We sell replacement motors from a catalogue to small shops that rebuild industrial robots, and they keep asking for an axis servo motor with a holding brake and resolver. Let's make our own, 3,000 a year. It has to give 4 N m at 3,000 rpm and 12 N m peak from the robot's 400 V inverter. With power off it must hold 5 N m and rock less than 1 degree. The brake gets 24 V and has to release at 10% under that, even hot. Cogging should stay under 0.1 N m.

It bolts to the gearbox with a 100 mm square flange: four M8 on a 115 circle, pilot 58 h7 and 12 long. The plain shaft end is 11 k6, from 25 to 45 mm ahead of the mounting face, and the gearbox leaves a 55 bore round whatever sits between pilot and shaft end. The pinion pushes sideways with 500 N at rated torque and three times that at peak; I want 20,000 hours at the rated load. Gearbox oil must stay out. Behind the face there's 300 mm of length inside a 110 mm square, loose leads aside, and 8.5 kg is the most the arm should carry. It lives under the arm's cover, at up to 40 °C. The harness takes a nine-way D-sub for the resolver and a nine-way 5.08 mm power plug, and the controller reads a motor temperature sensor.

Factory cost should be under €350. We're a turning and winding shop: tooling for the whole motor has to stay under €200,000, and four people assemble everything, so nothing may need shimming or filing at the bench.

The designer's answer:

**What the robot asks of the motor**

Stations count rearward from the mounting face.

- Power is 4 N m × 314 rad/s, about 1.25 kW.
- The pinion's load acts at −35, the middle of the shaft end. With bearing centres at 4 and 229.5, the front bearing carries 500 × 264.5 / 225.5 = 586 N at rated torque and 1,760 N at peak.
- The brake must hold 5 N m with a worn-in lining, and its magnet must beat the springs at 21.6 V when hot.

**Getting 4 N m inside a 100 mm section**

1. *A permanent-magnet machine with 12 slots and 8 poles.* The stack is 90 outside, 46 in the bore and 96 long. Rated torque asks for a shear of 4 / (2π × 0.023² × 0.096) = 12.5 kPa at the bore, and the housing and flange alone must shed about 120 W of losses, which is to be tested under the arm's cover. A distributed winding would also do, but its coils cross several teeth and take more bench time. One coil round each tooth can be wound in place by needle.

2. *The winding.* Each coil has 34 turns of two 0.7 wires. I estimate 0.98 N m per ampere hot, so 4.1 A rated; I allow 13 A at peak, a little over 12 / 0.98 = 12.2 A.

3. *Smooth running.* Cogging repeats every 15 degrees. The magnets lie in four rings, and the inner two lead the outer two by 7.5 degrees, half a period. One rotor sheet serves all: its tab stands 3.75 degrees off a pole, so a sheet turned over skews the other way.

4. *Air gap.* The magnets reach 44.4 and a glass band 0.3 thick brings the rotor to 45.0, which leaves 0.5 to the stator.

**A tube between two castings**

5. *The housing is an extrusion, 6063-T6, 167 long.* A single deep casting would save a joint, but even 1 degree of draft over that length changes the bore by 5.8 mm, all to be machined away. The profile is 99 round with flats 96 apart, whose edges hold four M5 tie screws.

6. *The stator is shrunk in.* Interference is 0.09 to 0.22 over the tolerances. Heating the housing to 170 °C opens the bore by about 0.32. Aluminium outgrows iron by about 0.001 per kelvin at this diameter, so the loosest fit's grip of 0.09 lasts through a common rise of about 90 K, to 110 °C. The thermistors trip only at 130 °C, so the temperatures of sheets and housing at that point have to be measured. A tab on each sheet in a groove of the housing sets the stator's angle.

7. *Front shield, rear housing and resolver case are gravity die cast in A356.* Pressure dies would cast faster, but three of them would take too much of the tooling money for 3,000 a year. Spigots centre the ends and 2 mm dowels set their angle, so nobody aligns the ends by hand.

8. *Room for the mounting screws.* An M8 washer reaches in to radius 49.5, right at the body. Flutes 19 across in the front collar clear it.

**A shaft that takes the pinion's push**

9. *A 6203 in front, a 6202 behind.* With 9.55 kN of catalogue capacity the 6203 lasts (9,550 / 586)³ million turns, about 24,000 h at 3,000 rpm. A 6202 in front, at 7.65 kN, would reach only about 12,000 h. The front bearing is fixed; the rear one slides under a 60 N wave washer, so heat cannot load the pair.

10. *42CrMo4, with undercuts.* At peak the worst shoulder is behind the seal track: 1,500 N × 30 mm on a 14.6 root gives 147 MPa nominal. The three shoulders that the pinion's load bends most have R0.6 undercuts. I estimate a fatigue safety of 1.4, still to be tested. The 147 MPa leaves out the 12 N m of torque and the circlip's groove, where 1,500 N × 33 mm on a 16.2 root gives 119 MPa at sharper corners. Both must go into the fatigue sum before release.

11. *Oil stays in front.* A 15 × 30 × 7 fluororubber lip seal sits in the nose and an O-ring on the pilot.

**Holding with the power off**

12. *Springs clamp a disc on both faces.* Six springs of 63 N give 379 N at a mean radius of 28.75 mm. At a low friction of 0.28 that is 2 × 0.28 × 379 × 0.02875 = 6.1 N m; at 0.35, 7.6 N m. One face would need about 620 N of spring for 5 N m, close to the 765 N that I estimate for the hot magnet.

13. *The brake sits between stator and rear bearing.* Behind the bearing it would be easier to reach, but the bearing would then need a wall of its own: one more casting to buy and bore true.

14. *The 0.2 air gap comes from parts machined to length.* Three stainless spacers of 11.0 span the gap, the 4.8 armature and the 6.0 disc. They are ground in sets, so there are no shims, and being non-magnetic they don't bridge the gap.

**Angle, heat and leads**

15. *Resolver.* Keyways in one line on the shaft and a dowel in the case bring it near zero. Slotted ears give 5 degrees each way for the final electrical trim.

16. *Temperature.* Slot liners are PET, wedges and end insulators PBT-GF30. Three 130 °C thermistors, one per phase on the rear end turns, protect them.

17. *Leads.* Phase and thermistor cores pass the brake in separate glass sleeves, in a groove along its rim. The power lead leaves through an M12 gland, which grips a shrunk sleeve; the signal lead is potted into the resolver case.

**How the pieces are made**

- Stator and rotor sheets: stamped from M400-50A, 192 of each.
- Shaft: turned, milled, hardened at the seal, ground between centres.
- Liners: laser cut and folded. Wedges: sawn from extruded profile.
- End insulators and brake bobbin: moulded.
- Retainer, armature and counterplate: laser cut from S235; the two brake plates are then ground.
- Brake body, hub, spacers, rotor end plates and resolver washer: turned.
- Brake springs: coiled. Label: die cut.
- Friction disc: pressed hot, faced, broached.
- Tie screws: headed and rolled, as 182 mm is longer than stock M5.
- Bought: magnets, bearings, seals, resolver, thermistors, wave washers, gland, plugs and small screws.

**Order of assembly**

1. Bond the stack; add liners and insulators; wind; push in the wedges; add the thermistors; varnish; shrink the housing on.
2. Build the rotor, then key and press on the brake hub.
3. Build the brake with its disc centred on a mandrel. Slide it on the hub in the open, and press the rear bearing on behind it.
4. Fit the front bearing and retainer, then the wound housing.
5. Lower the rotor in on a guided press, because the magnets pull. Back the front inner ring through the nose and fit the circlip.
6. Sleeve the phase and thermistor leads, draw all power leads through the rear housing, slide it on, and tighten tie screws, then brake screws from outside.
7. Fit gland and resolver, trim, then add seals and plugs.

**Check against the brief**

- 4 N m at 3,000 rpm, 12 N m peak, at 40 °C: to be tested.
- Holding 5 N m: met by calculation, 6.1 N m at friction 0.28.
- Rock under 1 degree: met, about 0.45 (under 0.3 at the pressed-on hub, under 0.2 at the spacers).
- Release at 21.6 V hot: to be tested. I estimate 0.15 mm of wear before it fails.
- Cogging under 0.1 N m: to be tested; estimate 0.04, end effects left out.
- Flange, pilot and shaft end: met, with 100 square, M8 holes on 115, 58 h7 × 12, and 11 k6 from −25 to −45. The nose is 50 at most in the 55 bore.
- Length: met, 270 mm. The 110 square: met; the signal lead's sleeve stands highest, just ahead of its tape, about 52 from the axis.
- 8.5 kg: met, 7 kg nominal; the pieces may add up to about 7.5.
- 20,000 h: met for bearing fatigue, 24,000 h; grease life to be tested.
- Peak pinion load: to be tested. The pinion's bore needs a 0.5 chamfer to clear the undercut's radius; whether existing pinions have it is still to be asked.
- Oil: to be tested.
- Supply and both plugs: the types match, but the controller must earth the brake's 0 V; this, the pin order and the resolver's 7 V 10 kHz are to be checked for each robot type.
- Temperature input: not shown. The PTCs only signal 130 °C; a controller that reads degrees needs another sensor.
- No shimming or filing: met, as ground spacers set the brake's gap and wave washers take up the bearings' and resolver's end play.
- Four people for 3,000 a year: not shown; the bench times have to be added up.
- €350 and €200,000: not costed, which must be done before tooling is ordered. The extrusion, gravity dies, tooth coils, single rotor sheet and bare metal serve them.

Trade-offs I accept: changing the disc means opening the rear and renewing the rear bearing and power sleeve. The brake is for holding and emergency stops only. One hazard stays open: in the power plug the brake's 0 V pin is only 5.08 − 1.6 = 3.5 mm through air from a phase pin. At 400 V mains that is enough towards an earthed pin, which asks 3.0, but not towards a floating 24 V circuit, which asks 5.5 and which a flashover would make live. So before the motor is released for a robot type, that robot's controller must be checked to earth this 0 V.

design.py (build123d, millimetres) builds the pieces and their assembly, and ends with product, the parts list, where each made piece names the folder of its shop programs. Part 1 of 2:

FILE: design.py
"""Axis servo motor of an industrial robot: 8-pole permanent-magnet machine, 4 N m at 3000 rpm, with holding brake and resolver.

Each piece is built along its own Z, which is the motor's axis and points to the rear; its Y is up.
Angles about the axis count from the far side (X) over the top (Y). Stations are measured from the mounting face.
"""

import math

from build123d import *


LEAD = 0.5  # lead-in chamfer of bores, spigots and seats
DRAFT = 1  # degrees, outside of the castings
CORE_DRAFT = 2  # degrees, inside of the castings
CAST_R = 1.5  # inside corners of the castings
SPIGOT_PLAY = 0.04
CORE_PRESS, HUB_PRESS, PLATE_PRESS = 0.03, 0.04, 0.06  # interference on the shaft; the aluminium plates lose 0.025 when hot
BEARING_GRIP, JOURNAL_BAND = 0.005, (-0.004, 0.004)  # k5 journals
PINION_GRIP, END_BAND = 0.005, (-0.004, 0.007)  # k6 shaft end, as on IEC 60072 motors
BOND = 0.02  # film of glue or varnish
POINT = 140  # degrees, point of the drills
PITCH = {3: 0.5, 4: 0.7, 5: 0.8, 12: 1.5}  # ISO coarse threads, and the gland's fine one
CLEAR = {3: 3.4, 4: 4.5, 5: 5.5, 8: 9}  # ISO 273 clearance holes
WASHER = (9, 4.3, 0.8)  # ISO 7089, M4
LOCK_WASHER = (7.6, 4.1, 0.9)  # DIN 127 B, M4, pressed flat

# Section of the body
BODY_D = 99
FLAT_H = 96  # over the two flats
FLAT_W = 60
RIB_R = 4
RIB_BLEND = 2
TIE_PCD = 100
TIE_ANGLES = (60, 120, 240, 300)
TIE_M, TIE_HEAD_D, TIE_HEAD_H = 5, 8.5, 5  # head and socket of ISO 4762
TIE_L, TIE_SHANK_D, TIE_THREAD, TIE_TAPPED = 182, 4.5, 20, 12  # the shank stays at the pitch diameter
TIE_SOCKET, TIE_SOCKET_H, TIE_R = 4, 2.8, 0.4
DOWEL_D, DOWEL_L, DOWEL_AT = 2, 8, 47.2  # clocks each end on the housing
DOWEL_PLACE, DOWEL_HOLE_L = (DOWEL_AT, 0), DOWEL_L / 2 + 1
DOWEL_CLEAR_D = 2.2  # in the castings, which the spigots centre

# Front shield
FLANGE_W, FLANGE_T, FLANGE_R = 100, 10, 14
MOUNT_M, MOUNT_PCD = 8, 115  # circle of IEC 60072 flange 115
MOUNT_SPOT_D, MOUNT_SPOT = 18, 0.2  # cast pads are faced off for ISO 7089 washers of 16
MOUNT_RELIEF_D = 19  # flutes in the collar, for the screws' heads and washers
PILOT_D, PILOT_L = 58, 12
NOSE_D, NOSE_TIP_D, NOSE_L = 50, 42, 13
COLLAR_L = 20
SPIGOT_L = 5  # enters before the dowel does
FRONT_ROOM_D = 85
FRONT_BOSS_D, FRONT_BOSS_H = 66, 1
FRONT_RELIEF_D, FRONT_RELIEF_L, THROAT_D = 34, 4, 27
ORING_BORE, ORING_CORD = 54, 2
ORING_GROOVE_W, ORING_GROOVE_H, ORING_AT = 2.65, 1.6, -4  # 20% squeeze and 74% fill in a bore of the pilot's size
SEAL_D, SEAL_OD, SEAL_W, SEAL_DEPTH = 15, 30, 7, 9.5  # DIN 3760
FRONT_BEARING = (17, 24.4, 40, 12)  # 6203: bore, over the inner ring, outside, width
RETAINER_D, RETAINER_BORE, RETAINER_T = 65, 34, 2.5
RETAINER_PCD, RETAINER_M, RETAINER_SCREW_L, RETAINER_TAPPED = 52, 4, 10, 9
RETAINER_ANGLE = 90
RETAINER_NIP = 0.2  # the outer ring stands proud of the retainer's seat, so that the narrowest ring of ISO 492 is clamped too

# Stator housing and label
HOUSING_L = 167
HOUSING_BORE, HOUSING_RAW_BORE = 90, 88
HOUSING_RECESS = SPIGOT_L + 1
LABEL_L, LABEL_W, LABEL_T, LABEL_R, LABEL_AT = 22, 37, 0.2, 1.5, 119

# Rear housing, from its joint face
REAR_L, REAR_EDGE_R = 49, 3
LUG_T, POCKET_W = 5, 9.5
TIE_SPOT_D, TIE_SPOT = 9, 0.4
PAD_D, PAD_H = 80, 1
REAR_ROOM_D, REAR_FLOOR = 84, 43
REAR_BEARING = (15, 21.4, 35, 11)  # 6202
REAR_BOSS_D, REAR_BOSS_TOP, REAR_LIP_D, REAR_LEAD = 43, 27, 29, 1
WAVE_OD, WAVE_ID, WAVE_T, WAVE_H = 34.6, 29, 0.4, 1.7
PILLAR_W, BRAKE_SEAT, BRAKE_STEP = 11, 24, 2  # three pillars carry the brake
BRAKE_SINK_D, BRAKE_SINK = 8, 4.5  # the brake's screws go in from outside
CASE_BOSS_TOP = 35
EARTH_ANGLE, EARTH_AT, EARTH_SEAT, EARTH_SPOT_D = 42, 31, 31, 12
EARTH_M, EARTH_SCREW_L, EARTH_SPOT_H = 4, 10, 1
EARTH_RUN = 25.3  # radius at which the earth core lies slack round the bearing boss, so that it is strained last
TERMINAL_T, TERMINAL_BARREL, TERMINAL_L = 0.75, 3.5, 11
EXIT_ANGLE, EXIT_AT = 275, 34  # the power lead's way out
GLAND_M, GLAND_THREAD, GLAND_TAPPED, GLAND_SPOT_D, GLAND_SEAT = 12, 6.5, 8.5, 17, REAR_L - 0.5  # EN 62444, M12 x 1.5
GLAND_AF, GLAND_HEX, GLAND_NECK, GLAND_L, GLAND_DOME, GLAND_BORE = 14, 3.5, 3, 18, 3, 7.4
GLAND_SEAL_D, GLAND_SEAL_L, GLAND_SEAL_AT, GLAND_SQUEEZE = 10, 7, 9, 0.4
TAPPED = 9.5  # depth of the M4 threads

# Resolver and its case
CASE_D, CASE_L = 48, 23
CASE_PCD, CASE_M, CASE_SCREW_L = 62, 4, 10
CASE_ANGLES = (80, 200, 335)  # the third ear stands unevenly, so that the case fits one way only
CASE_FLANGE_D, CASE_FLANGE_T, CASE_EAR_W = 51, 2.5, 16
CASE_SWING = 5  # degrees each way; tabs, pins and keyways bring the commutation within 3, and the slots trim the rest
CASE_EAR_D, CASE_EAR_R = 74, 4
CASE_SPIGOT_D, CASE_RECESS, CASE_SPIGOT_L = 41, 6, 5.5
WAVE_SEAT_D, WAVE_SEAT = 35, CASE_RECESS + 1  # centres the resolver's wave washer
CASE_ROOM_D, CASE_END_T = 34, 3
CASE_HOLE_D, CASE_HOLE_AT = 6.5, 15
POTTING_L, POTTING_TOP = 8, CASE_D / 2 + 0.5  # epoxy fills that hole over its rim, and takes the pull on the cores
RESOLVER_D, RESOLVER_L, RESOLVER_BORE, RESOLVER_ROTOR_D, RESOLVER_GAP = 36.8, 16, 9.5, 20, 0.3  # size 15
CASE_PIN_ANGLE, CASE_PIN_AT = 270, 2.5  # a dowel through the case's wall clocks the resolver's stator, this far from its shoulder
RESOLVER_NOTCH_AT, RESOLVER_NOTCH_L, RESOLVER_TAB_L, RESOLVER_PLAY = 15.5, 4, 6, 0.03  # the stator's notch and the rotor's tab mark electrical zero
RESOLVER_PADS_AT, RESOLVER_PAD_PITCH = 13, 1.3  # where the six cores leave the stator
CLAMP_D, CLAMP_T, CLAMP_SCREW_L = 12, 4, 12  # the washer that clamps the resolver's rotor spans its bore

# Stator, all
SHEET = 0.5
SHEETS = 192
STACK_L = SHEETS * SHEET
STACK_AT = 46
SHRINK_FIT, STACK_BAND = 0.15, (-0.04, 0.055)  # the housing still grips when the thermistors trip; the die wears toward the larger size
TAB_ANGLE, TAB_W, TAB_TO, TAB_PLAY = 68, 3.6, 46.3, 0.4  # a tab on each sheet lies in a groove of the housing, which clocks the stator
STATOR_BORE = 46
SLOTS, TOOTH_W = 12, 6.5
SLOT_FRONT, SLOT_BACK, SLOT_MOUTH, SLOT_R = 25, 40, 2.4, 0.8
PIN_D, PIN_AT, PIN_ANGLE = 2.5, 41.8, 90
LINER_T, LINER_PROUD = 0.25, 3  # with the wedge, 3 of creepage from wire to iron at the slot's ends and mouth
WEDGE_T, WEDGE_WEB, WEDGE_PROUD, WEDGE_PLAY, WEDGE_R = 1.2, 1, 7, 0.1, 0.4
INSULATOR_D, INSULATOR_BORE, INSULATOR_T = 86, 47, 1.5
SADDLE_R, GUARD_H, GUARD_T, GUARD_W = 1.2, 8.5, 1.3, 7
SADDLE_H = LINER_PROUD - INSULATOR_T + SADDLE_R  # the wire bends beyond the liner's end
PEG_D, PEG_L = 2.3, 2
COIL_FROM, COIL_TO, COIL_GAP = 26.6, 38.3, 1.6
COIL_EYE = TOOTH_W + 2 * LINER_T + 4 * BOND
COIL_EYE_L = STACK_L + 2 * (INSULATOR_T + SADDLE_H + BOND)
PHASE_ANGLES = (240, 270, 300)  # the teeth at which U, V and W begin; every third tooth follows
LINK_RADII, STAR_RADIUS = (36.6, 34.3, 32), 29.7
THERMISTOR_D, THERMISTOR_L, THERMISTOR_RADIUS = 3.5, 9, 28.5  # over the bead's two insulating caps; one on the first coil of each phase

# Rotor, all
POLES, ROW_SIDES = 8, (-1, 1, 1, -1)  # the two inner rows of magnets lead the outer ones
MAGNET_ROWS = len(ROW_SIDES)
SKEW = 360 / math.lcm(SLOTS, POLES) / 4  # each way: half a period of the cogging in all, which leaves 0.04 N m of its 1.0
CORE_TAB_H, CORE_TAB_PLAY = 1.2, 0.04  # the tab stands off a pole by the skew, so a sheet that is turned over skews the other way
CORE_D, CORE_BORE, CORE_RIB_W, CORE_RIB_H = 38, 22, 1.6, 0.9
CORE_BAND = (-0.05, 0.01)  # of the bore; its punch wears toward the smaller size
CORE_HOLE_D, CORE_HOLE_PCD = 4, 30  # lighten the rotor
MAGNET_T, MAGNET_ARC, MAGNET_L = 3.2, 39, 23.5  # within 0.1 in length; epoxy fills the 0.5 between the rows
MAGNET_D, MAGNET_PITCH = CORE_D + 2 * MAGNET_T, STACK_L / MAGNET_ROWS
BAND_T, BAND_LAP = 0.3, 3
END_PLATE_T, END_PLATE_BORE = 5, CORE_BORE + CORE_PRESS - PLATE_PRESS

# Shaft
SHAFT_END_D, SHAFT_END_L, SHAFT_END_CHAMFER = 11, 20, 1
SEAL_NOSE_D, SEAL_NOSE_L = 13, 2.7
SHOULDER_D, STOP_D, STOP_L, NECK_D = 21.5, 26, 4, 13  # the 6203 wants a shoulder of 21.2
HUB_SEAT_D, HUB_STOP_D, LAND_D = 20, 23, 19.5  # the hub slides freely over the land, whose end is the shoulder of the 6202, which wants 19.2
RELIEF_W, RELIEF_H = 1.1, 0.2  # run-out for the grinding wheel
UNDERCUT_SEATS = ("end", "seal", "front")  # the pinion's load bends the shaft at their shoulders
UNDERCUT_R, UNDERCUT_W, UNDERCUT_ANGLE = 0.6, 2, 15  # their run-outs are DIN 509 E 0.6 x 0.2, Rz 6.3
CLIP_GROOVE_D, CLIP_GROOVE_W, CLIP_T, CLIP_EDGE = 16.2, 1.1, 1, 3  # DIN 471 17 x 1
CENTRE_M, CENTRE_TAPPED, CENTRE_D = 4, 11, 5.5  # tapped centres of 60 degrees
KEY_B, KEY_L, KEY_SHAFT, KEY_HUB = 6, 16, 3.5, 2.8  # DIN 6885
KEY_LEAD = 5  # the key stands out behind the hub's seat, and lines the hub up before the press grips
KEY_ANGLE = 90  # all three keyways lie in one line
CORE_KEYWAY, TAIL_KEYWAY = (4, 1.4), (3, 1.2)  # wide and deep; they clock the resolver to the magnets

# Brake, all
BRAKE_D, BRAKE_BORE, BRAKE_L, BRAKE_PCD = 78, 24, 28, 69
GROOVE_ID, GROOVE_OD, GROOVE_DEPTH = 39.5, 60.5, 23
BRAKE_GAP = 0.2  # within 0.03, by spacers that are ground in sets; at 130 C and 21.6 V the coil pulls across 0.38, which leaves 0.15 for wear
ARMATURE_T, DISC_T, COUNTER_T = 4.8, 6, 4.8
ARMATURE_BORE = 27  # clear of the key, and far enough from the shaft to keep the flux in the poles
DISC_D, DISC_RING_D, DISC_RELIEF, COUNTER_BORE = 62, 53, 0.4, 52  # the disc rubs on its rim only
SPACER_D, SPACER_BORE, SPACER_PLAY = 6, 3.4, 0.1
SPACER_L = BRAKE_GAP + ARMATURE_T + DISC_T
BRAKE_M, BRAKE_SCREW_L = 4, 30
NOTCH_R, NOTCH_AT, NOTCH_PLAY = 7, 40.5, 0.5  # a groove along the rim takes the winding's leads; the plates stand back from it
COUNTER_M, COUNTER_SCREW_L, COUNTER_TAPPED, COUNTER_SINK_D = 3, 25, 10.5, 6.8
SPRING_D, SPRING_WIRE, SPRING_COILS, SPRING_FREE = 6, 1, 8, 20.4  # 10.2 N/mm, 63 N each: 6.1 N m on two faces at a friction of 0.28, 7.6 at 0.35
SPRING_POCKET_D, SPRING_POCKET = 6.5, 14
SPRING_L = SPRING_POCKET + BRAKE_GAP
BOBBIN_L, BOBBIN_WALL, BOBBIN_PLAY = GROOVE_DEPTH - 1, 1, 0.3
BOBBIN_BORE, BOBBIN_D = GROOVE_ID + BOBBIN_PLAY, GROOVE_OD - BOBBIN_PLAY
BOBBIN_CORE = BOBBIN_BORE + 2 * (BOBBIN_PLAY + BOBBIN_WALL)
BOBBIN_ROOT_R = BOBBIN_WALL / 2  # where the cheeks meet the barrel
BOBBIN_MOUTH_R = BOBBIN_ROOT_R + BOBBIN_WALL  # at both ends of the bore, so that the wall stays even round the corner
COIL_HOLE_D, COIL_HOLE_AT = 4, 27.8
HUB_W, HUB_D, HUB_L, HUB_CLEAR = 27, 35, 12, 0.8
HUB_PLAY = 0.08  # 0.05 once the press fit has swelled the hub: with the spacers' play, 0.45 degrees of backlash
DISC_CORNER_R, DISC_LEAD = 2, 0.7
PILLAR_ANGLES = tuple((EXIT_ANGLE - 30 + 120 * k) % 360 for k in range(3))
SPACER_ANGLES = tuple(a - 30 for a in PILLAR_ANGLES)
SPRING_ANGLES = tuple(a + side for a in SPACER_ANGLES for side in (-30, 30))

# Leads, plugs and tape
PHASE_WIRE, THIN_WIRE, SIGNAL_WIRE, LINK_WIRE = 1.9, 1.2, 1, 1.8  # ETFE cores for 600 V and 150 C; the links between coils lie in glass sleeving
SIGNAL_LAY, SIGNAL_TWIST = 1.15, 230  # radius of the six cores in their bundle, and their turn at the resolver case
POWER_SLEEVE_D, SIGNAL_SLEEVE_D, SLEEVE_WALL = 7, 5.5, 0.5
THICK_LANES, THIN_LANES = ((-1, 1), (1, 1), (1, -1), (-1, -1)), ((-2.3, 0), (0, 2.3), (0, -2.3), (2.3, 0))  # the cores in the power sleeve
PHASE_SLEEVE, SENSOR_SLEEVE = (5.2, 4.4, 36.5, -2.4), (3.4, 2.6, 36.8, 4.5)  # outside, bore, radius and degrees aside in the brake's groove
INNER_SLEEVE_L, INNER_SLEEVE_PAST = 57, 6
POWER_STRAIGHT, POWER_BOW_R, POWER_BOW = 26, 150, 10
PLUG_W, PLUG_H, PLUG_L, PLUG_HOOD, PLUG_WALL = 20, 17, 27, 6, 1.2
PLUG_PITCH, CONTACT_D, CONTACT_PIN_D, CONTACT_L, CONTACT_PIN_L = 5.08, 2.8, 1.6, 12, 7.5  # size 16 contacts
PLUG_WAYS = [(i * PLUG_PITCH, j * PLUG_PITCH) for i in (-1, 0, 1) for j in (-1, 0, 1)]
# The phases take one row; earth, the brake's earthed 0 V and the empty way the middle one; 24 V and the thermistor the far one, 7.4 clear of the phases
PHASE_WAYS, EARTH_WAY, BRAKE_WAYS, SENSOR_WAYS = (8, 7, 6), 3, (2, 4), (1, 0)
USED_WAYS = sorted((*PHASE_WAYS, EARTH_WAY, *BRAKE_WAYS, *SENSOR_WAYS))
CONTACT_SUNK = 2  # each barrel ends in its own cavity: 6.3 of creepage to the next
CONTACT_AT = PLUG_L - PLUG_HOOD - CONTACT_SUNK - CONTACT_L
PLUG_AT, PLUG_HEADING, PLUG_RISE, PLUG_ROLL = (294.5, -16, 12.5), -117, 8, 60
DSUB_FLANGE, DSUB_HOLES, DSUB_HOLE_D = (30.8, 12.5, 0.8), 25, 3.1  # IEC 60807-3, size E
DSUB_SHELL, DSUB_BACK, DSUB_WALL, DSUB_TAIL = (16.9, 8.3, 6), (19.3, 10.7, 3.5), 0.4, 4
DSUB_PITCH, DSUB_ROWS = 2.77, 2.84
DSUB_WAYS = [((k - 2) * DSUB_PITCH, DSUB_ROWS / 2) for k in range(5)] + [((k - 1.5) * DSUB_PITCH, -DSUB_ROWS / 2) for k in range(4)]
SIGNAL_PINS = (8, 3, 2, 5, 6, 7)
DSUB_AT, DSUB_HEADING, DSUB_RISE, DSUB_ROLL = (203, 27, 105.6), 155, 25, 42
TAPE_FROM, TAPE_W, TAPE_T = 18, 29, 0.15  # holds the signal lead for shipping

# Stations along the axis
AXIS_H = FLANGE_W / 2
NOSE_AT = -PILOT_L - NOSE_L
TIP_AT = NOSE_AT - SHAFT_END_L
FRONT_BEARING_AT = FLANGE_T - FRONT_BEARING[3]
RETAINER_SEAT = FLANGE_T - RETAINER_NIP
HOUSING_AT = FLANGE_T + COLLAR_L
STACK_END = STACK_AT + STACK_L
REAR_AT = HOUSING_AT + HOUSING_L
REAR_BEARING_AT = REAR_AT + REAR_BOSS_TOP
BRAKE_AT = REAR_AT + BRAKE_SEAT - BRAKE_L
ARMATURE_AT = BRAKE_AT - BRAKE_GAP - ARMATURE_T
DISC_AT = ARMATURE_AT - DISC_T
COUNTER_AT = DISC_AT - COUNTER_T
HUB_AT = ARMATURE_AT - HUB_CLEAR - HUB_L
KEY_AT = HUB_AT + HUB_L + KEY_LEAD - KEY_L / 2
INNER_SLEEVE_AT = BRAKE_AT + BRAKE_L + INNER_SLEEVE_PAST - INNER_SLEEVE_L
CASE_AT = REAR_AT + REAR_L + PAD_H
RESOLVER_AT = CASE_AT - WAVE_SEAT + WAVE_H  # a wave washer presses the stator to its shoulder
RESOLVER_SEAT = RESOLVER_AT + RESOLVER_L - CASE_AT
TAIL_AT = RESOLVER_AT + RESOLVER_L - LEAD
UP = (Align.CENTER, Align.CENTER, Align.MIN)
DOWN = (Align.CENTER, Align.CENTER, Align.MAX)


def tan(degrees):
    return math.tan(math.radians(degrees))


def polar(radius, angle):
    return radius * math.cos(math.radians(angle)), radius * math.sin(math.radians(angle))


def circle_of(pcd, angles):
    return [polar(pcd / 2, a) for a in angles]


def spaced(first, count):
    return [first + 360 * k / count for k in range(count)]


def turned(*profile):
    """A solid of revolution from (diameter, z) points."""
    with BuildPart() as solid:
        with BuildSketch(Plane.XZ):
            Polygon(*[(d / 2, z) for d, z in profile], align=None)
        revolve(axis=Axis.Z)
    return solid.part


def drill_depth(m, tapped):
    return round(tapped + 3 * PITCH[m], 1)


def drilled(d, depth):
    """A blind hole with its point, from z = 0 downward."""
    return turned((0, 0), (d, 0), (d, -depth), (0, -depth - d / 2 / tan(POINT / 2)))


def tapped(m, depth):
    """A blind thread over its drilled hole, from z = 0 downward."""
    core, deep = m - PITCH[m], drill_depth(m, depth)
    return turned((0, 0), (m, 0), (m, -depth), (core, -depth), (core, -deep), (0, -deep - core / 2 / tan(POINT / 2)))


def from_front(z):
    """A plane for holes that are drilled rearward; mirrored() gives their places on it."""
    return Plane((0, 0, z), (1, 0, 0), (0, 0, -1))


def mirrored(places):
    return [(x, -y) for x, y in places]


def tube(outside, bore, length):
    with BuildPart() as ring:
        with BuildSketch():
            Circle(outside / 2)
            Circle(bore / 2, mode=Mode.SUBTRACT)
        extrude(amount=length)
    return ring.part


# ---------------------------------------------------------------- castings and housing


def body_section(grow=0.0):
    """A cylinder with two raised flats, whose edges are the ribs for the tie screws."""
    with BuildSketch() as section:
        Circle(BODY_D / 2 + grow)
        Rectangle(2 * BODY_D, FLAT_H + 2 * grow, mode=Mode.INTERSECT)
        RectangleRounded(FLAT_W + 2 * grow, FLAT_H + 2 * grow, RIB_R + grow)
        roots = section.vertices().filter_by(lambda v: abs(math.hypot(v.X, v.Y) - BODY_D / 2 - grow) < 0.01 and abs(abs(v.X) - FLAT_W / 2 - grow) < 0.01)
        fillet(roots, RIB_BLEND - grow)
    return section.sketch


def front_skin(stock=0.0):
    """Flange and collar as cast; the die parts at the back of the flange."""
    with BuildPart() as skin:
        with BuildSketch(Plane.XY.offset(FLANGE_T)):
            RectangleRounded(FLANGE_W, FLANGE_W, FLANGE_R)
        extrude(amount=-FLANGE_T - stock, taper=DRAFT)
        with BuildSketch(Plane.XY.offset(FLANGE_T)):
            add(body_section(COLLAR_L * tan(DRAFT)))
        with BuildSketch(Plane.XY.offset(HOUSING_AT + stock)):
            add(body_section(-stock * tan(DRAFT)))
        loft(ruled=True)
        with BuildSketch(Plane.XY.offset(FLANGE_T)):
            with PolarLocations(MOUNT_PCD / 2, 4, 45):
                Circle(MOUNT_RELIEF_D / 2)
        extrude(amount=COLLAR_L + stock, taper=-DRAFT, mode=Mode.SUBTRACT)
    return skin.part


def front_room(stock=0.0):
    """The cored hollow for the end turns, with the raised seat of the retainer."""
    top, floor = HOUSING_AT + SPIGOT_L, RETAINER_SEAT - FRONT_BOSS_H
    foot = FRONT_ROOM_D - 2 * (top - floor) * tan(CORE_DRAFT)
    seat = RETAINER_SEAT + stock
    with BuildPart() as room:
        with BuildSketch(Plane.XZ) as half:
            Polygon((0, seat), (FRONT_BOSS_D / 2 - stock, seat), (FRONT_BOSS_D / 2 + FRONT_BOSS_H, floor), (foot / 2, floor), (FRONT_ROOM_D / 2 + stock * tan(CORE_DRAFT), top + stock), (0, top + stock), align=None)
            fillet(half.vertices().group_by(Axis.Y)[0], CAST_R)
        revolve(axis=Axis.Z)
    return room.part


def front_outside():
    """Turned outside, from the nose to the mounting face: (diameter, z)."""
    root = PILOT_D - 2 * ORING_GROOVE_H
    near, far = ORING_AT - ORING_GROOVE_W / 2, ORING_AT + ORING_GROOVE_W / 2
    return [(NOSE_TIP_D, NOSE_AT), (NOSE_D, -PILOT_L), (PILOT_D - 2 * LEAD, -PILOT_L), (PILOT_D, LEAD - PILOT_L), (PILOT_D, near), (root, near), (root, far), (PILOT_D, far), (PILOT_D, 0)]


def spigot(face, way):
    """The centring ring that stands on a joint face, from its root to its end."""
    d, end = HOUSING_BORE - SPIGOT_PLAY, face + way * SPIGOT_L
    return [(d, face), (d, end - way * LEAD), (d - 2 * LEAD, end)]


def front_bearing_bore():
    seat, relief = FRONT_BEARING[2], FRONT_BEARING_AT - FRONT_RELIEF_L
    return [(seat + 2 * LEAD, RETAINER_SEAT), (seat, RETAINER_SEAT - LEAD), (seat, FRONT_BEARING_AT), (FRONT_RELIEF_D, FRONT_BEARING_AT), (FRONT_RELIEF_D, relief), (THROAT_D, relief)]


def seal_bore():
    return [(SEAL_OD + 2 * LEAD, NOSE_AT), (SEAL_OD, NOSE_AT + 3 * LEAD), (SEAL_OD, NOSE_AT + SEAL_DEPTH), (THROAT_D, NOSE_AT + SEAL_DEPTH)]


def make_front_shield():
    with BuildPart() as shield:
        add(front_skin())
        add(turned((0, NOSE_AT), *front_outside(), (0, 0)))  # nose and pilot
        add(turned((0, HOUSING_AT), *spigot(HOUSING_AT, 1), (0, HOUSING_AT + SPIGOT_L)))
        add(front_room(), mode=Mode.SUBTRACT)
        add(turned((0, RETAINER_SEAT), *front_bearing_bore(), *seal_bore()[::-1], (0, NOSE_AT)), mode=Mode.SUBTRACT)
        with Locations(Plane.XY.offset(FLANGE_T)):
            with PolarLocations(MOUNT_PCD / 2, 4, 45):
                CounterBoreHole(CLEAR[MOUNT_M] / 2, MOUNT_SPOT_D / 2, MOUNT_SPOT, FLANGE_T)
        with Locations((0, 0, RETAINER_SEAT)):
            with PolarLocations(RETAINER_PCD / 2, 3, RETAINER_ANGLE):
                add(tapped(RETAINER_M, RETAINER_TAPPED), mode=Mode.SUBTRACT)
        with Locations(Plane.XY.offset(HOUSING_AT)):
            with Locations(*circle_of(TIE_PCD, TIE_ANGLES)):
                add(tapped(TIE_M, TIE_TAPPED), mode=Mode.SUBTRACT)
            with Locations(DOWEL_PLACE):
                add(drilled(DOWEL_CLEAR_D, DOWEL_HOLE_L), mode=Mode.SUBTRACT)
    return shield.part


def housing_bores():
    """The stator's seat from the front, and the recess for the rear spigot: each from its mouth inward."""
    seat = STACK_END - HOUSING_AT
    return ([(HOUSING_BORE + 2 * LEAD, 0), (HOUSING_BORE, LEAD), (HOUSING_BORE, seat), (HOUSING_RAW_BORE, seat)],
            [(HOUSING_BORE + 2 * LEAD, HOUSING_L), (HOUSING_BORE, HOUSING_L - LEAD), (HOUSING_BORE, HOUSING_L - HOUSING_RECESS), (HOUSING_RAW_BORE, HOUSING_L - HOUSING_RECESS)])


def tab(play=0.0):
    with BuildSketch() as outline:
        with PolarLocations(TAB_TO - TAB_W / 2, 1, TAB_ANGLE):
            RectangleRounded(TAB_W + 2 * play, TAB_W + 2 * play, SHEET)
    return outline.sketch


def make_stator_housing():
    front, rear = housing_bores()
    with BuildPart() as housing:
        with BuildSketch():
            add(body_section())
            with Locations(*circle_of(TIE_PCD, TIE_ANGLES)):
                Circle(CLEAR[TIE_M] / 2, mode=Mode.SUBTRACT)
            add(tab(TAB_PLAY), mode=Mode.SUBTRACT)
        extrude(amount=HOUSING_L)
        add(turned((0, 0), *front, *rear[::-1], (0, HOUSING_L)), mode=Mode.SUBTRACT)
        with Locations(from_front(0), Plane.XY.offset(HOUSING_L)):
            with Locations(DOWEL_PLACE):
                add(drilled(DOWEL_D, DOWEL_HOLE_L), mode=Mode.SUBTRACT)
    return housing.part


def rear_skin(stock=0.0):
    """The rear housing's outside as cast, with the four screw pockets."""
    with BuildPart() as skin:
        with BuildSketch(Plane.XY.offset(-stock)):
            add(body_section(stock * tan(DRAFT)))
        extrude(amount=REAR_L + stock, taper=DRAFT)
        fillet(skin.faces().sort_by(Axis.Z)[-1].edges(), REAR_EDGE_R)
        depth = REAR_L - LUG_T - TIE_SPOT
        side = 3 * POCKET_W
        shift = (side - POCKET_W) / 2
        with BuildSketch(Plane.XY.offset(REAR_L)):
            with Locations(*[(x + math.copysign(shift, x), y + math.copysign(shift, y)) for x, y in circle_of(TIE_PCD, TIE_ANGLES)]):
                RectangleRounded(side + 2 * depth * tan(DRAFT), side + 2 * depth * tan(DRAFT), POCKET_W / 2 + depth * tan(DRAFT))
        extrude(amount=-depth, taper=DRAFT, mode=Mode.SUBTRACT)
    return skin.part


def rear_room(stock=0.0):
    """The cored hollow for the brake, round the bearing boss, the three pillars and the screw bosses."""
    foot = REAR_ROOM_D - 2 * (REAR_FLOOR + SPIGOT_L) * tan(CORE_DRAFT)
    boss_foot = REAR_BOSS_D + 2 * (REAR_FLOOR - REAR_BOSS_TOP) * tan(CORE_DRAFT)
    mouth, top = -SPIGOT_L - stock, REAR_BOSS_TOP - stock
    posts = [(a, BRAKE_PCD / 2, BRAKE_SEAT - BRAKE_STEP) for a in PILLAR_ANGLES] + [(a, CASE_PCD / 2, CASE_BOSS_TOP) for a in CASE_ANGLES] + [(EARTH_ANGLE, EARTH_AT, EARTH_SEAT - EARTH_SPOT_H)]
    with BuildPart() as room:
        with BuildSketch(Plane.XZ) as half:
            Polygon((0, mouth), (REAR_ROOM_D / 2 + stock * tan(CORE_DRAFT), mouth), (foot / 2, REAR_FLOOR), (boss_foot / 2, REAR_FLOOR), (REAR_BOSS_D / 2 - stock * tan(CORE_DRAFT), top), (0, top), align=None)
            fillet(half.vertices().group_by(Axis.Y)[-1], CAST_R)
        revolve(axis=Axis.Z)
        for angle, radius, height in posts:  # each stands out from the wall
            with BuildSketch(Plane.XY.offset(REAR_FLOOR)):
                with PolarLocations(radius + PILLAR_W / 2, 1, angle):
                    SlotCenterToCenter(PILLAR_W, PILLAR_W + 2 * (REAR_FLOOR - height) * tan(CORE_DRAFT))
            extrude(amount=height - REAR_FLOOR, taper=CORE_DRAFT, mode=Mode.SUBTRACT)
    return room.part


def rear_bearing_bore():
    seat, lip = REAR_BEARING[2], REAR_BOSS_TOP + REAR_BEARING[3] + WAVE_H
    return [(seat + 2 * REAR_LEAD, REAR_BOSS_TOP), (seat, REAR_BOSS_TOP + REAR_LEAD), (seat, lip), (REAR_LIP_D, lip)]


def brake_step():
    """Steps in the pillars centre the brake."""
    top = BRAKE_SEAT - BRAKE_STEP
    return [(BRAKE_D + 4 * LEAD, top - LEAD), (BRAKE_D, top + LEAD), (BRAKE_D, BRAKE_SEAT)]


def case_recess():
    face = REAR_L + PAD_H
    return [(CASE_SPIGOT_D + 2 * LEAD, face), (CASE_SPIGOT_D, face - LEAD), (CASE_SPIGOT_D, face - CASE_RECESS), (WAVE_SEAT_D, face - CASE_RECESS), (WAVE_SEAT_D, face - WAVE_SEAT), (REAR_LIP_D, face - WAVE_SEAT)]


def make_rear_housing():
    face, way_out = REAR_L + PAD_H, polar(EXIT_AT, EXIT_ANGLE)
    with BuildPart() as housing:
        add(rear_skin())
        add(turned((0, 0), *spigot(0, -1), (0, -SPIGOT_L)))
        add(turned((0, REAR_L), (PAD_D + 2 * PAD_H, REAR_L), (PAD_D, face), (0, face)))  # pad for the resolver case
        add(rear_room(), mode=Mode.SUBTRACT)
        add(turned((0, REAR_BOSS_TOP), *rear_bearing_bore(), *case_recess()[::-1], (0, face)), mode=Mode.SUBTRACT)
        add(turned((0, brake_step()[0][1]), *brake_step(), (0, BRAKE_SEAT)), mode=Mode.SUBTRACT)
        with Locations(from_front(EARTH_SEAT)):
            with Locations(*mirrored([polar(EARTH_AT, EARTH_ANGLE)])):
                Cylinder(EARTH_SPOT_D / 2, EARTH_SPOT_H, align=UP, mode=Mode.SUBTRACT)
                add(tapped(EARTH_M, TAPPED), mode=Mode.SUBTRACT)
        with Locations(from_front(0)):
            with Locations(DOWEL_PLACE):
                add(drilled(DOWEL_CLEAR_D, DOWEL_HOLE_L), mode=Mode.SUBTRACT)
        with Locations(Plane.XY.offset(LUG_T + TIE_SPOT)):
            with Locations(*circle_of(TIE_PCD, TIE_ANGLES)):
                Cylinder(TIE_SPOT_D / 2, TIE_SPOT, align=DOWN, mode=Mode.SUBTRACT)
                Hole(CLEAR[TIE_M] / 2, LUG_T + TIE_SPOT)
        with Locations(Plane.XY.offset(face)):
            with Locations(*circle_of(CASE_PCD, CASE_ANGLES)):
                add(tapped(CASE_M, TAPPED), mode=Mode.SUBTRACT)
            with Locations(*circle_of(BRAKE_PCD, PILLAR_ANGLES)):
                CounterBoreHole(CLEAR[BRAKE_M] / 2, BRAKE_SINK_D / 2, BRAKE_SINK, face - BRAKE_SEAT)
        with Locations((*way_out, GLAND_SEAT)):
            Cylinder(GLAND_SPOT_D / 2, face - GLAND_SEAT, align=UP, mode=Mode.SUBTRACT)
            add(tapped(GLAND_M, GLAND_TAPPED), mode=Mode.SUBTRACT)
    return housing.part


def case_flange(stock=0.0):
    """A ring with three ears; the die parts at its front face."""
    with BuildPart() as flange:
        with BuildSketch(Plane.XY.offset(-stock)) as outline:
            Circle(CASE_FLANGE_D / 2)
            for angle in CASE_ANGLES:
                with PolarLocations(CASE_EAR_D / 4, 1, angle):
                    Rectangle(CASE_EAR_D / 2, CASE_EAR_W)
            fillet(outline.vertices(), CASE_EAR_R)
        extrude(amount=CASE_FLANGE_T + 2 * stock)
        draft(flange.faces().filter_by(Plane.XY, reverse=True), Plane.XY.offset(-stock), DRAFT)
    return flange.part


def case_spigot():
    d = CASE_SPIGOT_D - SPIGOT_PLAY
    return [(d - 2 * LEAD, -CASE_SPIGOT_L), (d, LEAD - CASE_SPIGOT_L), (d, 0)]


def case_bore():
    return [(RESOLVER_D + 2 * LEAD, -CASE_SPIGOT_L), (RESOLVER_D, LEAD - CASE_SPIGOT_L), (RESOLVER_D, RESOLVER_SEAT), (CASE_ROOM_D - 2, RESOLVER_SEAT)]


def case_room():
    """The cored hollow behind the resolver."""
    end = CASE_L - CASE_END_T
    with BuildPart() as room:
        with BuildSketch(Plane.XY.offset(-2 * CASE_SPIGOT_L)):
            Circle(CASE_ROOM_D / 2 + (RESOLVER_L + CASE_SPIGOT_L) * tan(CORE_DRAFT))
        extrude(amount=end + 2 * CASE_SPIGOT_L, taper=CORE_DRAFT)
        fillet(room.edges().sort_by(Axis.Z)[-1], CAST_R)
    return room.part


def make_resolver_case():
    with BuildPart() as case:
        add(case_flange())
        add(turned((0, -CASE_SPIGOT_L), *case_spigot(), (0, 0)))
        add(turned((0, 0), (CASE_D, 0), (CASE_D, CASE_L - LEAD), (CASE_D - 2 * LEAD, CASE_L), (0, CASE_L)))
        add(case_room(), mode=Mode.SUBTRACT)
        add(turned((0, -CASE_SPIGOT_L), *case_bore(), (0, RESOLVER_SEAT)), mode=Mode.SUBTRACT)
        with BuildSketch():
            for angle in CASE_ANGLES:
                SlotArc(Edge.make_circle(CASE_PCD / 2, Plane.XY, angle - CASE_SWING, angle + CASE_SWING), CLEAR[CASE_M])
        extrude(amount=CASE_FLANGE_T, mode=Mode.SUBTRACT)
        with Locations(Plane((0, CASE_D / 2, CASE_HOLE_AT), z_dir=(0, 1, 0))):
            Hole(CASE_HOLE_D / 2, CASE_D / 4)
        with Locations(Plane((*polar(CASE_D / 2, CASE_PIN_ANGLE), RESOLVER_SEAT - CASE_PIN_AT), z_dir=(*polar(1, CASE_PIN_ANGLE), 0))):
            Hole(DOWEL_D / 2, DOWEL_L)
    return case.part


def make_bearing_retainer():
    with BuildPart() as retainer:
        with BuildSketch():
            Circle(RETAINER_D / 2)
            Circle(RETAINER_BORE / 2, mode=Mode.SUBTRACT)
            with PolarLocations(RETAINER_PCD / 2, 3, RETAINER_ANGLE):
                Circle(CLEAR[RETAINER_M] / 2, mode=Mode.SUBTRACT)
        extrude(amount=RETAINER_T)
    return retainer.part


def tie_blank():
    """The tie screw as headed, from the top of its head to its tip: (diameter, z)."""
    return [(TIE_HEAD_D - 2 * TIE_R, TIE_HEAD_H), (TIE_HEAD_D, TIE_HEAD_H - TIE_R), (TIE_HEAD_D, 0), (TIE_SHANK_D + TIE_R, 0), (TIE_SHANK_D, -TIE_R / 2), (TIE_SHANK_D, LEAD - TIE_L), (TIE_SHANK_D - LEAD, -TIE_L)]


def make_tie_screw():
    with BuildPart() as screw:
        add(turned((0, TIE_HEAD_H), *tie_blank(), (0, -TIE_L)))
        add(turned((0, TIE_THREAD - TIE_L), (TIE_M, TIE_THREAD - TIE_L), (TIE_M, LEAD - TIE_L), (TIE_M - 2 * LEAD, -TIE_L), (0, -TIE_L)))  # rolled thread
        with BuildSketch(Plane.XY.offset(TIE_HEAD_H)):
            RegularPolygon(TIE_SOCKET / 2, 6, major_radius=False)
        extrude(amount=-TIE_SOCKET_H, mode=Mode.SUBTRACT)
    return screw.part


def make_label():
    with BuildPart() as label:
        with BuildSketch():
            RectangleRounded(LABEL_L, LABEL_W, LABEL_R)
        extrude(amount=LABEL_T)
    return label.part


# ---------------------------------------------------------------- stator


def slot_flank(u, inset=0.0):
    """Half the width of a slot at that distance from the axis."""
    return u * tan(180 / SLOTS) - (TOOTH_W / 2 + inset) / math.cos(math.pi / SLOTS)


def slot_corners(inset=0.0):
    """One slot about the X axis, between two teeth with parallel flanks."""
    half = [(u, slot_flank(u, inset)) for u in (SLOT_FRONT + inset, SLOT_BACK - inset)]
    return [*mirrored(half), *half[::-1]]


def slot_face(inset=0.0):
    with BuildSketch() as slot:
        Polygon(*slot_corners(inset), align=None)
        fillet(slot.vertices(), SLOT_R - inset)
    return slot.sketch


def toothed_ring(outside, bore):
    with BuildSketch() as ring:
        Circle(outside / 2)
        Circle(bore / 2, mode=Mode.SUBTRACT)
        with PolarLocations(0, SLOTS, 180 / SLOTS):
            add(slot_face(), mode=Mode.SUBTRACT)
        with PolarLocations(SLOT_FRONT, SLOTS, 180 / SLOTS):
            Rectangle(SLOT_FRONT / 4, SLOT_MOUTH, mode=Mode.SUBTRACT)
    return ring.sketch


def make_stator_lamination():
    with BuildPart() as lamination:
        with BuildSketch():
            add(toothed_ring(HOUSING_BORE + SHRINK_FIT, STATOR_BORE))
            add(tab())
            with PolarLocations(PIN_AT, 3, PIN_ANGLE):  # for the stacking pins and the insulators' pegs
                Circle(PIN_D / 2, mode=Mode.SUBTRACT)
        extrude(amount=SHEET)
    return lamination.part


def make_slot_liner():
    with BuildPart() as liner:
        with BuildSketch():
            add(slot_face(BOND))
            add(slot_face(BOND + LINER_T), mode=Mode.SUBTRACT)
            with Locations((SLOT_FRONT, 0)):
                Rectangle(4 * LINER_T, SLOT_MOUTH, mode=Mode.SUBTRACT)
        extrude(amount=STACK_L + 2 * LINER_PROUD)
    return liner.part


def wedge_section():
    """A tee: its head lies on the liner's lips and shuts the slot, its web stands between the two phases."""
    front, back = SLOT_FRONT + LINER_T + 2 * BOND, SLOT_BACK - LINER_T - BOND - WEDGE_PLAY
    head = [(u, slot_flank(u, LINER_T + BOND + WEDGE_PLAY)) for u in (front, front + WEDGE_T)]
    half = [*head, (front + WEDGE_T, WEDGE_WEB / 2), (back, WEDGE_WEB / 2)]
    with BuildSketch() as tee:
        Polygon(*mirrored(half), *half[::-1], align=None)
        fillet(tee.vertices(), WEDGE_R)
    return tee.sketch


def make_slot_wedge():
    with BuildPart() as wedge:
        extrude(wedge_section(), amount=STACK_L + 2 * WEDGE_PROUD)
    return wedge.part


def saddle_hollows():
    """The saddles are cored out from below."""
    with BuildPart() as hollows:
        with BuildSketch():
            with PolarLocations((COIL_FROM + COIL_TO) / 2, SLOTS):
                RectangleRounded(COIL_TO - COIL_FROM - 2 * INSULATOR_T, TOOTH_W - 2 * INSULATOR_T, SLOT_R)
        extrude(amount=SADDLE_H, taper=DRAFT)
    return hollows.part


def make_end_insulator():
    lean = GUARD_H * tan(DRAFT)
    with BuildPart() as insulator:
        with BuildSketch():
            add(toothed_ring(INSULATOR_D, INSULATOR_BORE))
        extrude(amount=INSULATOR_T)
        top = Plane.XY.offset(INSULATOR_T)
        inner, outer, crest = 2 * PIN_AT - GUARD_T, 2 * PIN_AT + GUARD_T, INSULATOR_T + GUARD_H
        add(turned((inner, INSULATOR_T), (outer, INSULATOR_T), (outer - 2 * lean, crest), (inner + 2 * lean, crest)))  # outer guard
        with BuildSketch(top):  # inner guards, which keep the turns out of the bore
            with PolarLocations((INSULATOR_BORE + GUARD_T) / 2, SLOTS):
                Rectangle(GUARD_T, GUARD_W)
        extrude(amount=GUARD_H, taper=DRAFT)
        with BuildPart(mode=Mode.PRIVATE) as saddle:  # the wire bends over it
            with BuildSketch(Plane.YZ.offset(COIL_FROM)) as crown:
                with Locations((0, INSULATOR_T)):
                    Rectangle(TOOTH_W, SADDLE_H, align=(Align.CENTER, Align.MIN))
                fillet(crown.vertices().group_by(Axis.Y)[-1], SADDLE_R - 0.1)
            extrude(amount=COIL_TO - COIL_FROM)
        with PolarLocations(0, SLOTS):
            add(saddle.part)
        add(saddle_hollows(), mode=Mode.SUBTRACT)
        with PolarLocations(PIN_AT, 3, PIN_ANGLE):
            Cylinder(PEG_D / 2, PEG_L, align=DOWN)
    return insulator.part


def coil_build(radius):
    """Thickness of the winding at that distance from the axis."""
    return radius * tan(180 / SLOTS) - COIL_GAP / 2 - COIL_EYE / 2


def make_stator_coil():
    """34 turns of two wires of 0.7 round one tooth, drawn as their envelope"""
    with BuildPart() as coil:
        build = coil_build(COIL_TO)
        with BuildSketch(Plane.YZ.offset(COIL_TO)):
            RectangleRounded(COIL_EYE + 2 * build, COIL_EYE_L + 2 * build, SADDLE_R + build)
        extrude(amount=COIL_FROM - COIL_TO, taper=180 / SLOTS)
        with BuildSketch(Plane.YZ):
            RectangleRounded(COIL_EYE, COIL_EYE_L, SADDLE_R)
        extrude(amount=COIL_TO, mode=Mode.SUBTRACT)
    return coil.part


def make_thermistor():
    with BuildPart() as bead:
        Box(THERMISTOR_D, THERMISTOR_L, THERMISTOR_D, align=UP)
        fillet(bead.edges(), THERMISTOR_D / 4)
    return bead.part


# ---------------------------------------------------------------- rotor


def shaft_seats():
    """The ground seats: diameter, from, to, and the end (-1 front, 1 rear) at which the shoulder stands."""
    return {
        "end": (SHAFT_END_D + PINION_GRIP, TIP_AT, NOSE_AT, 1),
        "seal": (SEAL_D, NOSE_AT, FRONT_BEARING_AT - CLIP_EDGE, 1),
        "front": (FRONT_BEARING[0] + BEARING_GRIP, FRONT_BEARING_AT - CLIP_EDGE, FLANGE_T, 1),
        "core": (CORE_BORE + CORE_PRESS, STACK_AT - END_PLATE_T - CLIP_EDGE, STACK_END + END_PLATE_T, 1),
        "hub": (HUB_SEAT_D + HUB_PRESS, HUB_AT, HUB_AT + HUB_L, -1),
        "rear": (REAR_BEARING[0] + BEARING_GRIP, REAR_BEARING_AT, REAR_BEARING_AT + REAR_BEARING[3] + 1, -1),
        "resolver": (RESOLVER_BORE - BOND, RESOLVER_AT, TAIL_AT, -1),
    }


def shaft_profile(stock=0.0):
    """From the tip to the tail, without the grooves; stock is left on the seats for grinding."""
    seat = {name: (d + 2 * stock, a, b) for name, (d, a, b, _) in shaft_seats().items()}
    rise = lambda d, a, b, lead=LEAD: [(d - 2 * (lead + stock), a), (d, a + lead + stock), (d, b)]
    fall = lambda d, a, b, lead=LEAD: [(d, a), (d, b - lead - stock), (d - 2 * (lead + stock), b)]
    stop = seat["core"][2]
    return [
        *rise(*seat["end"], SHAFT_END_CHAMFER),
        (SEAL_NOSE_D, NOSE_AT), (seat["seal"][0], NOSE_AT + SEAL_NOSE_L * (1 + stock)), seat["seal"][::2],
        *rise(*seat["front"], LEAD / 2),
        (SHOULDER_D, FLANGE_T), (SHOULDER_D, seat["core"][1]), (seat["core"][0], seat["core"][1] + 3 * (LEAD + stock)), seat["core"][::2],
        (STOP_D, stop), (STOP_D, stop + STOP_L), (HUB_STOP_D, stop + STOP_L), (HUB_STOP_D, HUB_AT),
        *fall(*seat["hub"], (HUB_SEAT_D + HUB_PRESS - LAND_D) / 2), (LAND_D, REAR_BEARING_AT),
        *fall(*seat["rear"]),
        (NECK_D, seat["rear"][2]), (NECK_D, RESOLVER_AT),
        *fall(*seat["resolver"]),
    ]


def shaft_undercut(seat, stock=0.0):
    """From the seat down the ramp, and along the root to the corner that is rounded: (diameter, z)."""
    d, _, shoulder, _ = shaft_seats()[seat]
    root, foot = round(d, 1) - 2 * RELIEF_H, shoulder - UNDERCUT_W + RELIEF_H / tan(UNDERCUT_ANGLE)
    return [(d + 2 * stock, foot - (d / 2 + stock - root / 2) / tan(UNDERCUT_ANGLE)), (root, foot), (root, shoulder)]


def shaft_grooves():
    """Root diameter, from, to: a plain run-out at each of the other ground shoulders, and the circlip's groove."""
    reliefs = [(round(d, 1) - 2 * RELIEF_H, *((b - RELIEF_W, b) if end > 0 else (a, a + RELIEF_W))) for seat, (d, a, b, end) in shaft_seats().items() if seat not in UNDERCUT_SEATS]
    return [*reliefs, (CLIP_GROOVE_D, FRONT_BEARING_AT - CLIP_GROOVE_W, FRONT_BEARING_AT)]


def shaft_keyways():
    """Width, height of the floor over the axis, from, to. The core's runs out through the shoulder, so it guides the tabs before the press grips."""
    return {
        "core": (CORE_KEYWAY[0], CORE_BORE / 2 - CORE_KEYWAY[1], FLANGE_T - CORE_KEYWAY[0], STACK_END + BAND_LAP),
        "hub": (KEY_B, HUB_SEAT_D / 2 - KEY_SHAFT, KEY_AT - KEY_L / 2, KEY_AT + KEY_L / 2),
        "resolver": (TAIL_KEYWAY[0], RESOLVER_BORE / 2 - TAIL_KEYWAY[1], TAIL_AT - RESOLVER_TAB_L - TAIL_KEYWAY[0], TAIL_AT + TAIL_KEYWAY[0]),
    }

def make_shaft():
    with BuildPart() as shaft:
        with BuildSketch(Plane.XZ) as half:
            Polygon(*[(d / 2, z) for d, z in ((0, TIP_AT), *shaft_profile(), (0, TAIL_AT))], align=None)
            for seat in UNDERCUT_SEATS:
                ramp, foot, corner = [(d / 2, z) for d, z in shaft_undercut(seat)]
                Polygon(ramp, (ramp[0], corner[1]), corner, foot, align=None, mode=Mode.SUBTRACT)
                fillet(half.vertices().sort_by_distance(corner)[0], UNDERCUT_R)
        revolve(axis=Axis.Z)
        for root, start, end in shaft_grooves():
            add(turned((root, start), (STOP_D, start), (STOP_D, end), (root, end)), mode=Mode.SUBTRACT)
        with Locations(from_front(TIP_AT), Plane.XY.offset(TAIL_AT)):
            add(tapped(CENTRE_M, CENTRE_TAPPED), mode=Mode.SUBTRACT)
            add(turned((0, 0), (CENTRE_D, 0), (0, -CENTRE_D / 2 / tan(30))), mode=Mode.SUBTRACT)
        for width, floor, start, end in shaft_keyways().values():
            with BuildSketch(Plane((0, floor, (start + end) / 2), (0, 0, 1), (0, 1, 0))):
                SlotOverall(end - start, width)
            extrude(amount=KEY_B, mode=Mode.SUBTRACT)
    return shaft.part


def core_outline():
    """A full disc with a rib between each two magnets."""
    with BuildSketch() as outline:
        Circle(CORE_D / 2)
        with PolarLocations(CORE_D / 2, POLES, 180 / POLES):
            RectangleRounded(2 * CORE_RIB_H, CORE_RIB_W, SHEET / 2)
    return outline.sketch


def make_rotor_lamination():
    with BuildPart() as lamination:
        with BuildSketch():
            add(core_outline())
            Circle(CORE_BORE / 2, mode=Mode.SUBTRACT)
            with PolarLocations(CORE_BORE / 2, 1, KEY_ANGLE + SKEW):
                RectangleRounded(2 * CORE_TAB_H, CORE_KEYWAY[0] - CORE_TAB_PLAY, SHEET / 2)
            with PolarLocations(CORE_HOLE_PCD / 2, POLES):
                Circle(CORE_HOLE_D / 2, mode=Mode.SUBTRACT)
        extrude(amount=SHEET)
    return lamination.part


def make_magnet():
    with BuildPart() as magnet:
        with BuildSketch(Plane.XZ.rotated((0, 0, -MAGNET_ARC / 2))):
            with Locations((CORE_D / 2 + BOND, 0)):
                Rectangle(MAGNET_T - 2 * BOND, MAGNET_L, align=(Align.MIN, Align.CENTER))
        revolve(axis=Axis.Z, revolution_arc=MAGNET_ARC)
    return magnet.part


def make_magnet_band():
    return tube(MAGNET_D + 2 * BAND_T, MAGNET_D, STACK_L + 2 * BAND_LAP)


def make_rotor_end_plate():
    with BuildPart() as plate:
        add(tube(MAGNET_D - 2 * BOND, END_PLATE_BORE, END_PLATE_T))
        chamfer(plate.edges().filter_by(GeomType.CIRCLE).group_by(Axis.Z)[-1], LEAD)
    return plate.part


def make_resolver_washer():
    return tube(CLAMP_D, CLEAR[CENTRE_M], CLAMP_T)


# ---------------------------------------------------------------- brake


def make_brake_body():
    """The pole face is at z = 0."""
    with BuildPart() as body:
        add(tube(BRAKE_D - SPIGOT_PLAY, BRAKE_BORE, BRAKE_L))
        chamfer(body.edges().filter_by(GeomType.CIRCLE), LEAD)
        add(tube(GROOVE_OD, GROOVE_ID, GROOVE_DEPTH), mode=Mode.SUBTRACT)
        with Locations(*circle_of(BRAKE_PCD, SPRING_ANGLES)):
            Cylinder(SPRING_POCKET_D / 2, SPRING_POCKET, align=UP, mode=Mode.SUBTRACT)
        with Locations((0, 0, BRAKE_L)):
            with Locations(*circle_of(BRAKE_PCD, PILLAR_ANGLES)):
                add(tapped(BRAKE_M, TAPPED), mode=Mode.SUBTRACT)
        with Locations(from_front(0)):
            with Locations(*mirrored(circle_of(BRAKE_PCD, SPACER_ANGLES))):
                add(tapped(COUNTER_M, COUNTER_TAPPED), mode=Mode.SUBTRACT)
        with Locations(polar(COIL_HOLE_AT, EXIT_ANGLE)):
            Hole(COIL_HOLE_D / 2)
        with Locations(polar(NOTCH_AT, EXIT_ANGLE)):
            Hole(NOTCH_R)
    return body.part


def bobbin_window(reach=0.0):
    """The room for the wire, between cheeks that open outward."""
    near, far, lean = BOBBIN_WALL, BOBBIN_L - BOBBIN_WALL, ((BOBBIN_D - BOBBIN_CORE) / 2 + reach) * tan(DRAFT)
    return turned((BOBBIN_CORE, near), (BOBBIN_D + 2 * reach, near - lean), (BOBBIN_D + 2 * reach, far + lean), (BOBBIN_CORE, far))


def bobbin_bore():
    return turned((0, 0), (BOBBIN_BORE, 0), (BOBBIN_BORE + 2 * BOBBIN_L * tan(DRAFT), BOBBIN_L), (0, BOBBIN_L))


def make_brake_bobbin():
    with BuildPart() as bobbin:
        Cylinder(BOBBIN_D / 2, BOBBIN_L, align=UP)
        add(bobbin_window(), mode=Mode.SUBTRACT)
        fillet(bobbin.edges().filter_by(GeomType.CIRCLE).group_by(SortBy.RADIUS)[0], BOBBIN_ROOT_R)
        add(bobbin_bore(), mode=Mode.SUBTRACT)
        fillet(bobbin.edges().filter_by(GeomType.CIRCLE).sort_by(SortBy.RADIUS)[:2], BOBBIN_MOUTH_R)
        with Locations((BOBBIN_D / 2, 0, BOBBIN_L)):  # notch for the leads
            Box(2 * COIL_HOLE_D, COIL_HOLE_D, 2 * BOBBIN_WALL, align=DOWN, mode=Mode.SUBTRACT)
    return bobbin.part


def make_brake_coil():
    """1250 turns of 0.335 wire, 39 ohms cold and 56 at 130 C, drawn as their envelope"""
    with BuildPart() as coil:
        add(tube(BOBBIN_D - BOBBIN_WALL, BOBBIN_CORE, BOBBIN_L - 2 * BOBBIN_WALL))
        fillet(coil.edges().filter_by(GeomType.CIRCLE).group_by(SortBy.RADIUS)[0], BOBBIN_ROOT_R)
    return coil.part


def brake_plate(bore):
    """A disc with an open notch for the winding's leads."""
    with BuildSketch() as plate:
        Circle(BRAKE_D / 2)
        with Locations(polar(NOTCH_AT, EXIT_ANGLE)):
            Circle(NOTCH_R + NOTCH_PLAY, mode=Mode.SUBTRACT)
        fillet(plate.vertices().filter_by(lambda v: abs(math.hypot(v.X, v.Y) - BRAKE_D / 2) < 0.01 and abs(v.Y) > 0.01), 1)
        Circle(bore / 2, mode=Mode.SUBTRACT)
    return plate.sketch


def make_brake_armature():
    with BuildPart() as armature:
        extrude(brake_plate(ARMATURE_BORE), amount=ARMATURE_T)
        with Locations(*circle_of(BRAKE_PCD, SPACER_ANGLES)):
            Hole((SPACER_D + SPACER_PLAY) / 2)
    return armature.part


def make_brake_counterplate():
    with BuildPart() as plate:
        extrude(brake_plate(COUNTER_BORE), amount=COUNTER_T)
        with Locations(from_front(0)):
            with Locations(*mirrored(circle_of(BRAKE_PCD, SPACER_ANGLES))):
                CounterSinkHole(CLEAR[COUNTER_M] / 2, COUNTER_SINK_D / 2, counter_sink_angle=90)
    return plate.part


def make_brake_spacer():
    return tube(SPACER_D, SPACER_BORE, SPACER_L)


def make_brake_spring():
    return tube(SPRING_D, SPRING_D - 2 * SPRING_WIRE, SPRING_L)


def disc_relief(face, way, stock=0.0):
    """The shallow dish in one face of the friction disc."""
    outside, floor = face - way * stock, face + way * DISC_RELIEF
    return turned((0, outside), (DISC_RING_D + 2 * stock, outside), (DISC_RING_D - 2 * DISC_RELIEF, floor), (0, floor))


def disc_mouth():
    """The lead-in of the square hole, on the side that meets the hub first."""
    with BuildPart() as mouth:
        with BuildSketch(Plane.XY.offset(DISC_RELIEF)):
            RectangleRounded(HUB_W + 2 * DISC_LEAD, HUB_W + 2 * DISC_LEAD, DISC_CORNER_R + DISC_LEAD)
        extrude(amount=2 * DISC_LEAD, taper=45)
    return mouth.part


def make_friction_disc():
    with BuildPart() as disc:
        with BuildSketch():
            Circle(DISC_D / 2)
            RectangleRounded(HUB_W, HUB_W, DISC_CORNER_R, mode=Mode.SUBTRACT)
        extrude(amount=DISC_T)
        add([disc_relief(0, 1), disc_relief(DISC_T, -1), disc_mouth()], mode=Mode.SUBTRACT)
    return disc.part


def make_brake_hub():
    with BuildPart() as square:
        Box(HUB_W - HUB_PLAY, HUB_W - HUB_PLAY, HUB_L, rotation=(0, 0, 45), align=UP)
        chamfer(square.edges().group_by(Axis.Z)[-1], LEAD)  # leads it into the disc
    with BuildPart() as hub:
        add(tube(HUB_D, HUB_SEAT_D, HUB_L))
        chamfer(hub.edges().filter_by(GeomType.CIRCLE), LEAD)
        add(square.part, mode=Mode.INTERSECT)
        Box(HUB_SEAT_D / 2 + KEY_HUB, KEY_B, HUB_L, align=(Align.MIN, Align.CENTER, Align.MIN), mode=Mode.SUBTRACT)
    return hub.part


# ---------------------------------------------------------------- standard parts


def make_cap_screw(m, length):
    head, key = {4: (7, 3)}[m]  # ISO 4762
    with BuildPart() as screw:
        add(turned((0, m), (head - m / 5, m), (head, 0.9 * m), (head, 0), (m, 0), (m, 0.12 * m - length), (0.76 * m, -length), (0, -length)))
        with BuildSketch(Plane.XY.offset(m)):
            RegularPolygon(key / 2, 6, major_radius=False)
        extrude(amount=-0.55 * m, mode=Mode.SUBTRACT)
    return screw.part


def make_countersunk_screw():
    m, length, head = COUNTER_M, COUNTER_SCREW_L, 2.24 * COUNTER_M
    with BuildPart() as screw:
        add(turned((0, 0), (head, 0), (m, (m - head) / 2), (m, 0.1 * m - length), (0.8 * m, -length), (0, -length)))
        with BuildSketch():
            RegularPolygon(1, 6, major_radius=False)
        extrude(amount=-1.3, mode=Mode.SUBTRACT)
    return screw.part


def make_washer():
    return tube(*WASHER)


def make_dowel():
    with BuildPart() as dowel:
        Cylinder(DOWEL_D / 2, DOWEL_L, align=UP)
        chamfer(dowel.edges().filter_by(GeomType.CIRCLE), DOWEL_D / 10)
    return dowel.part


def make_inner_ring(size):
    with BuildPart() as ring:
        add(tube(size[1], size[0], size[3]))
        chamfer(ring.edges().filter_by(GeomType.CIRCLE).group_by(SortBy.RADIUS)[0], 0.3)
    return ring.part


def make_outer_ring(size):
    """With the balls and both seals."""
    with BuildPart() as ring:
        add(tube(size[2], size[1] + 0.4, size[3]))
        chamfer(ring.edges().filter_by(GeomType.CIRCLE).group_by(SortBy.RADIUS)[-1], 0.3)
        with Locations((0, 0, -0.6), (0, 0, size[3] - 0.4)):
            Cylinder(size[2] / 2 - 3, 1, align=UP, mode=Mode.SUBTRACT)
    return ring.part
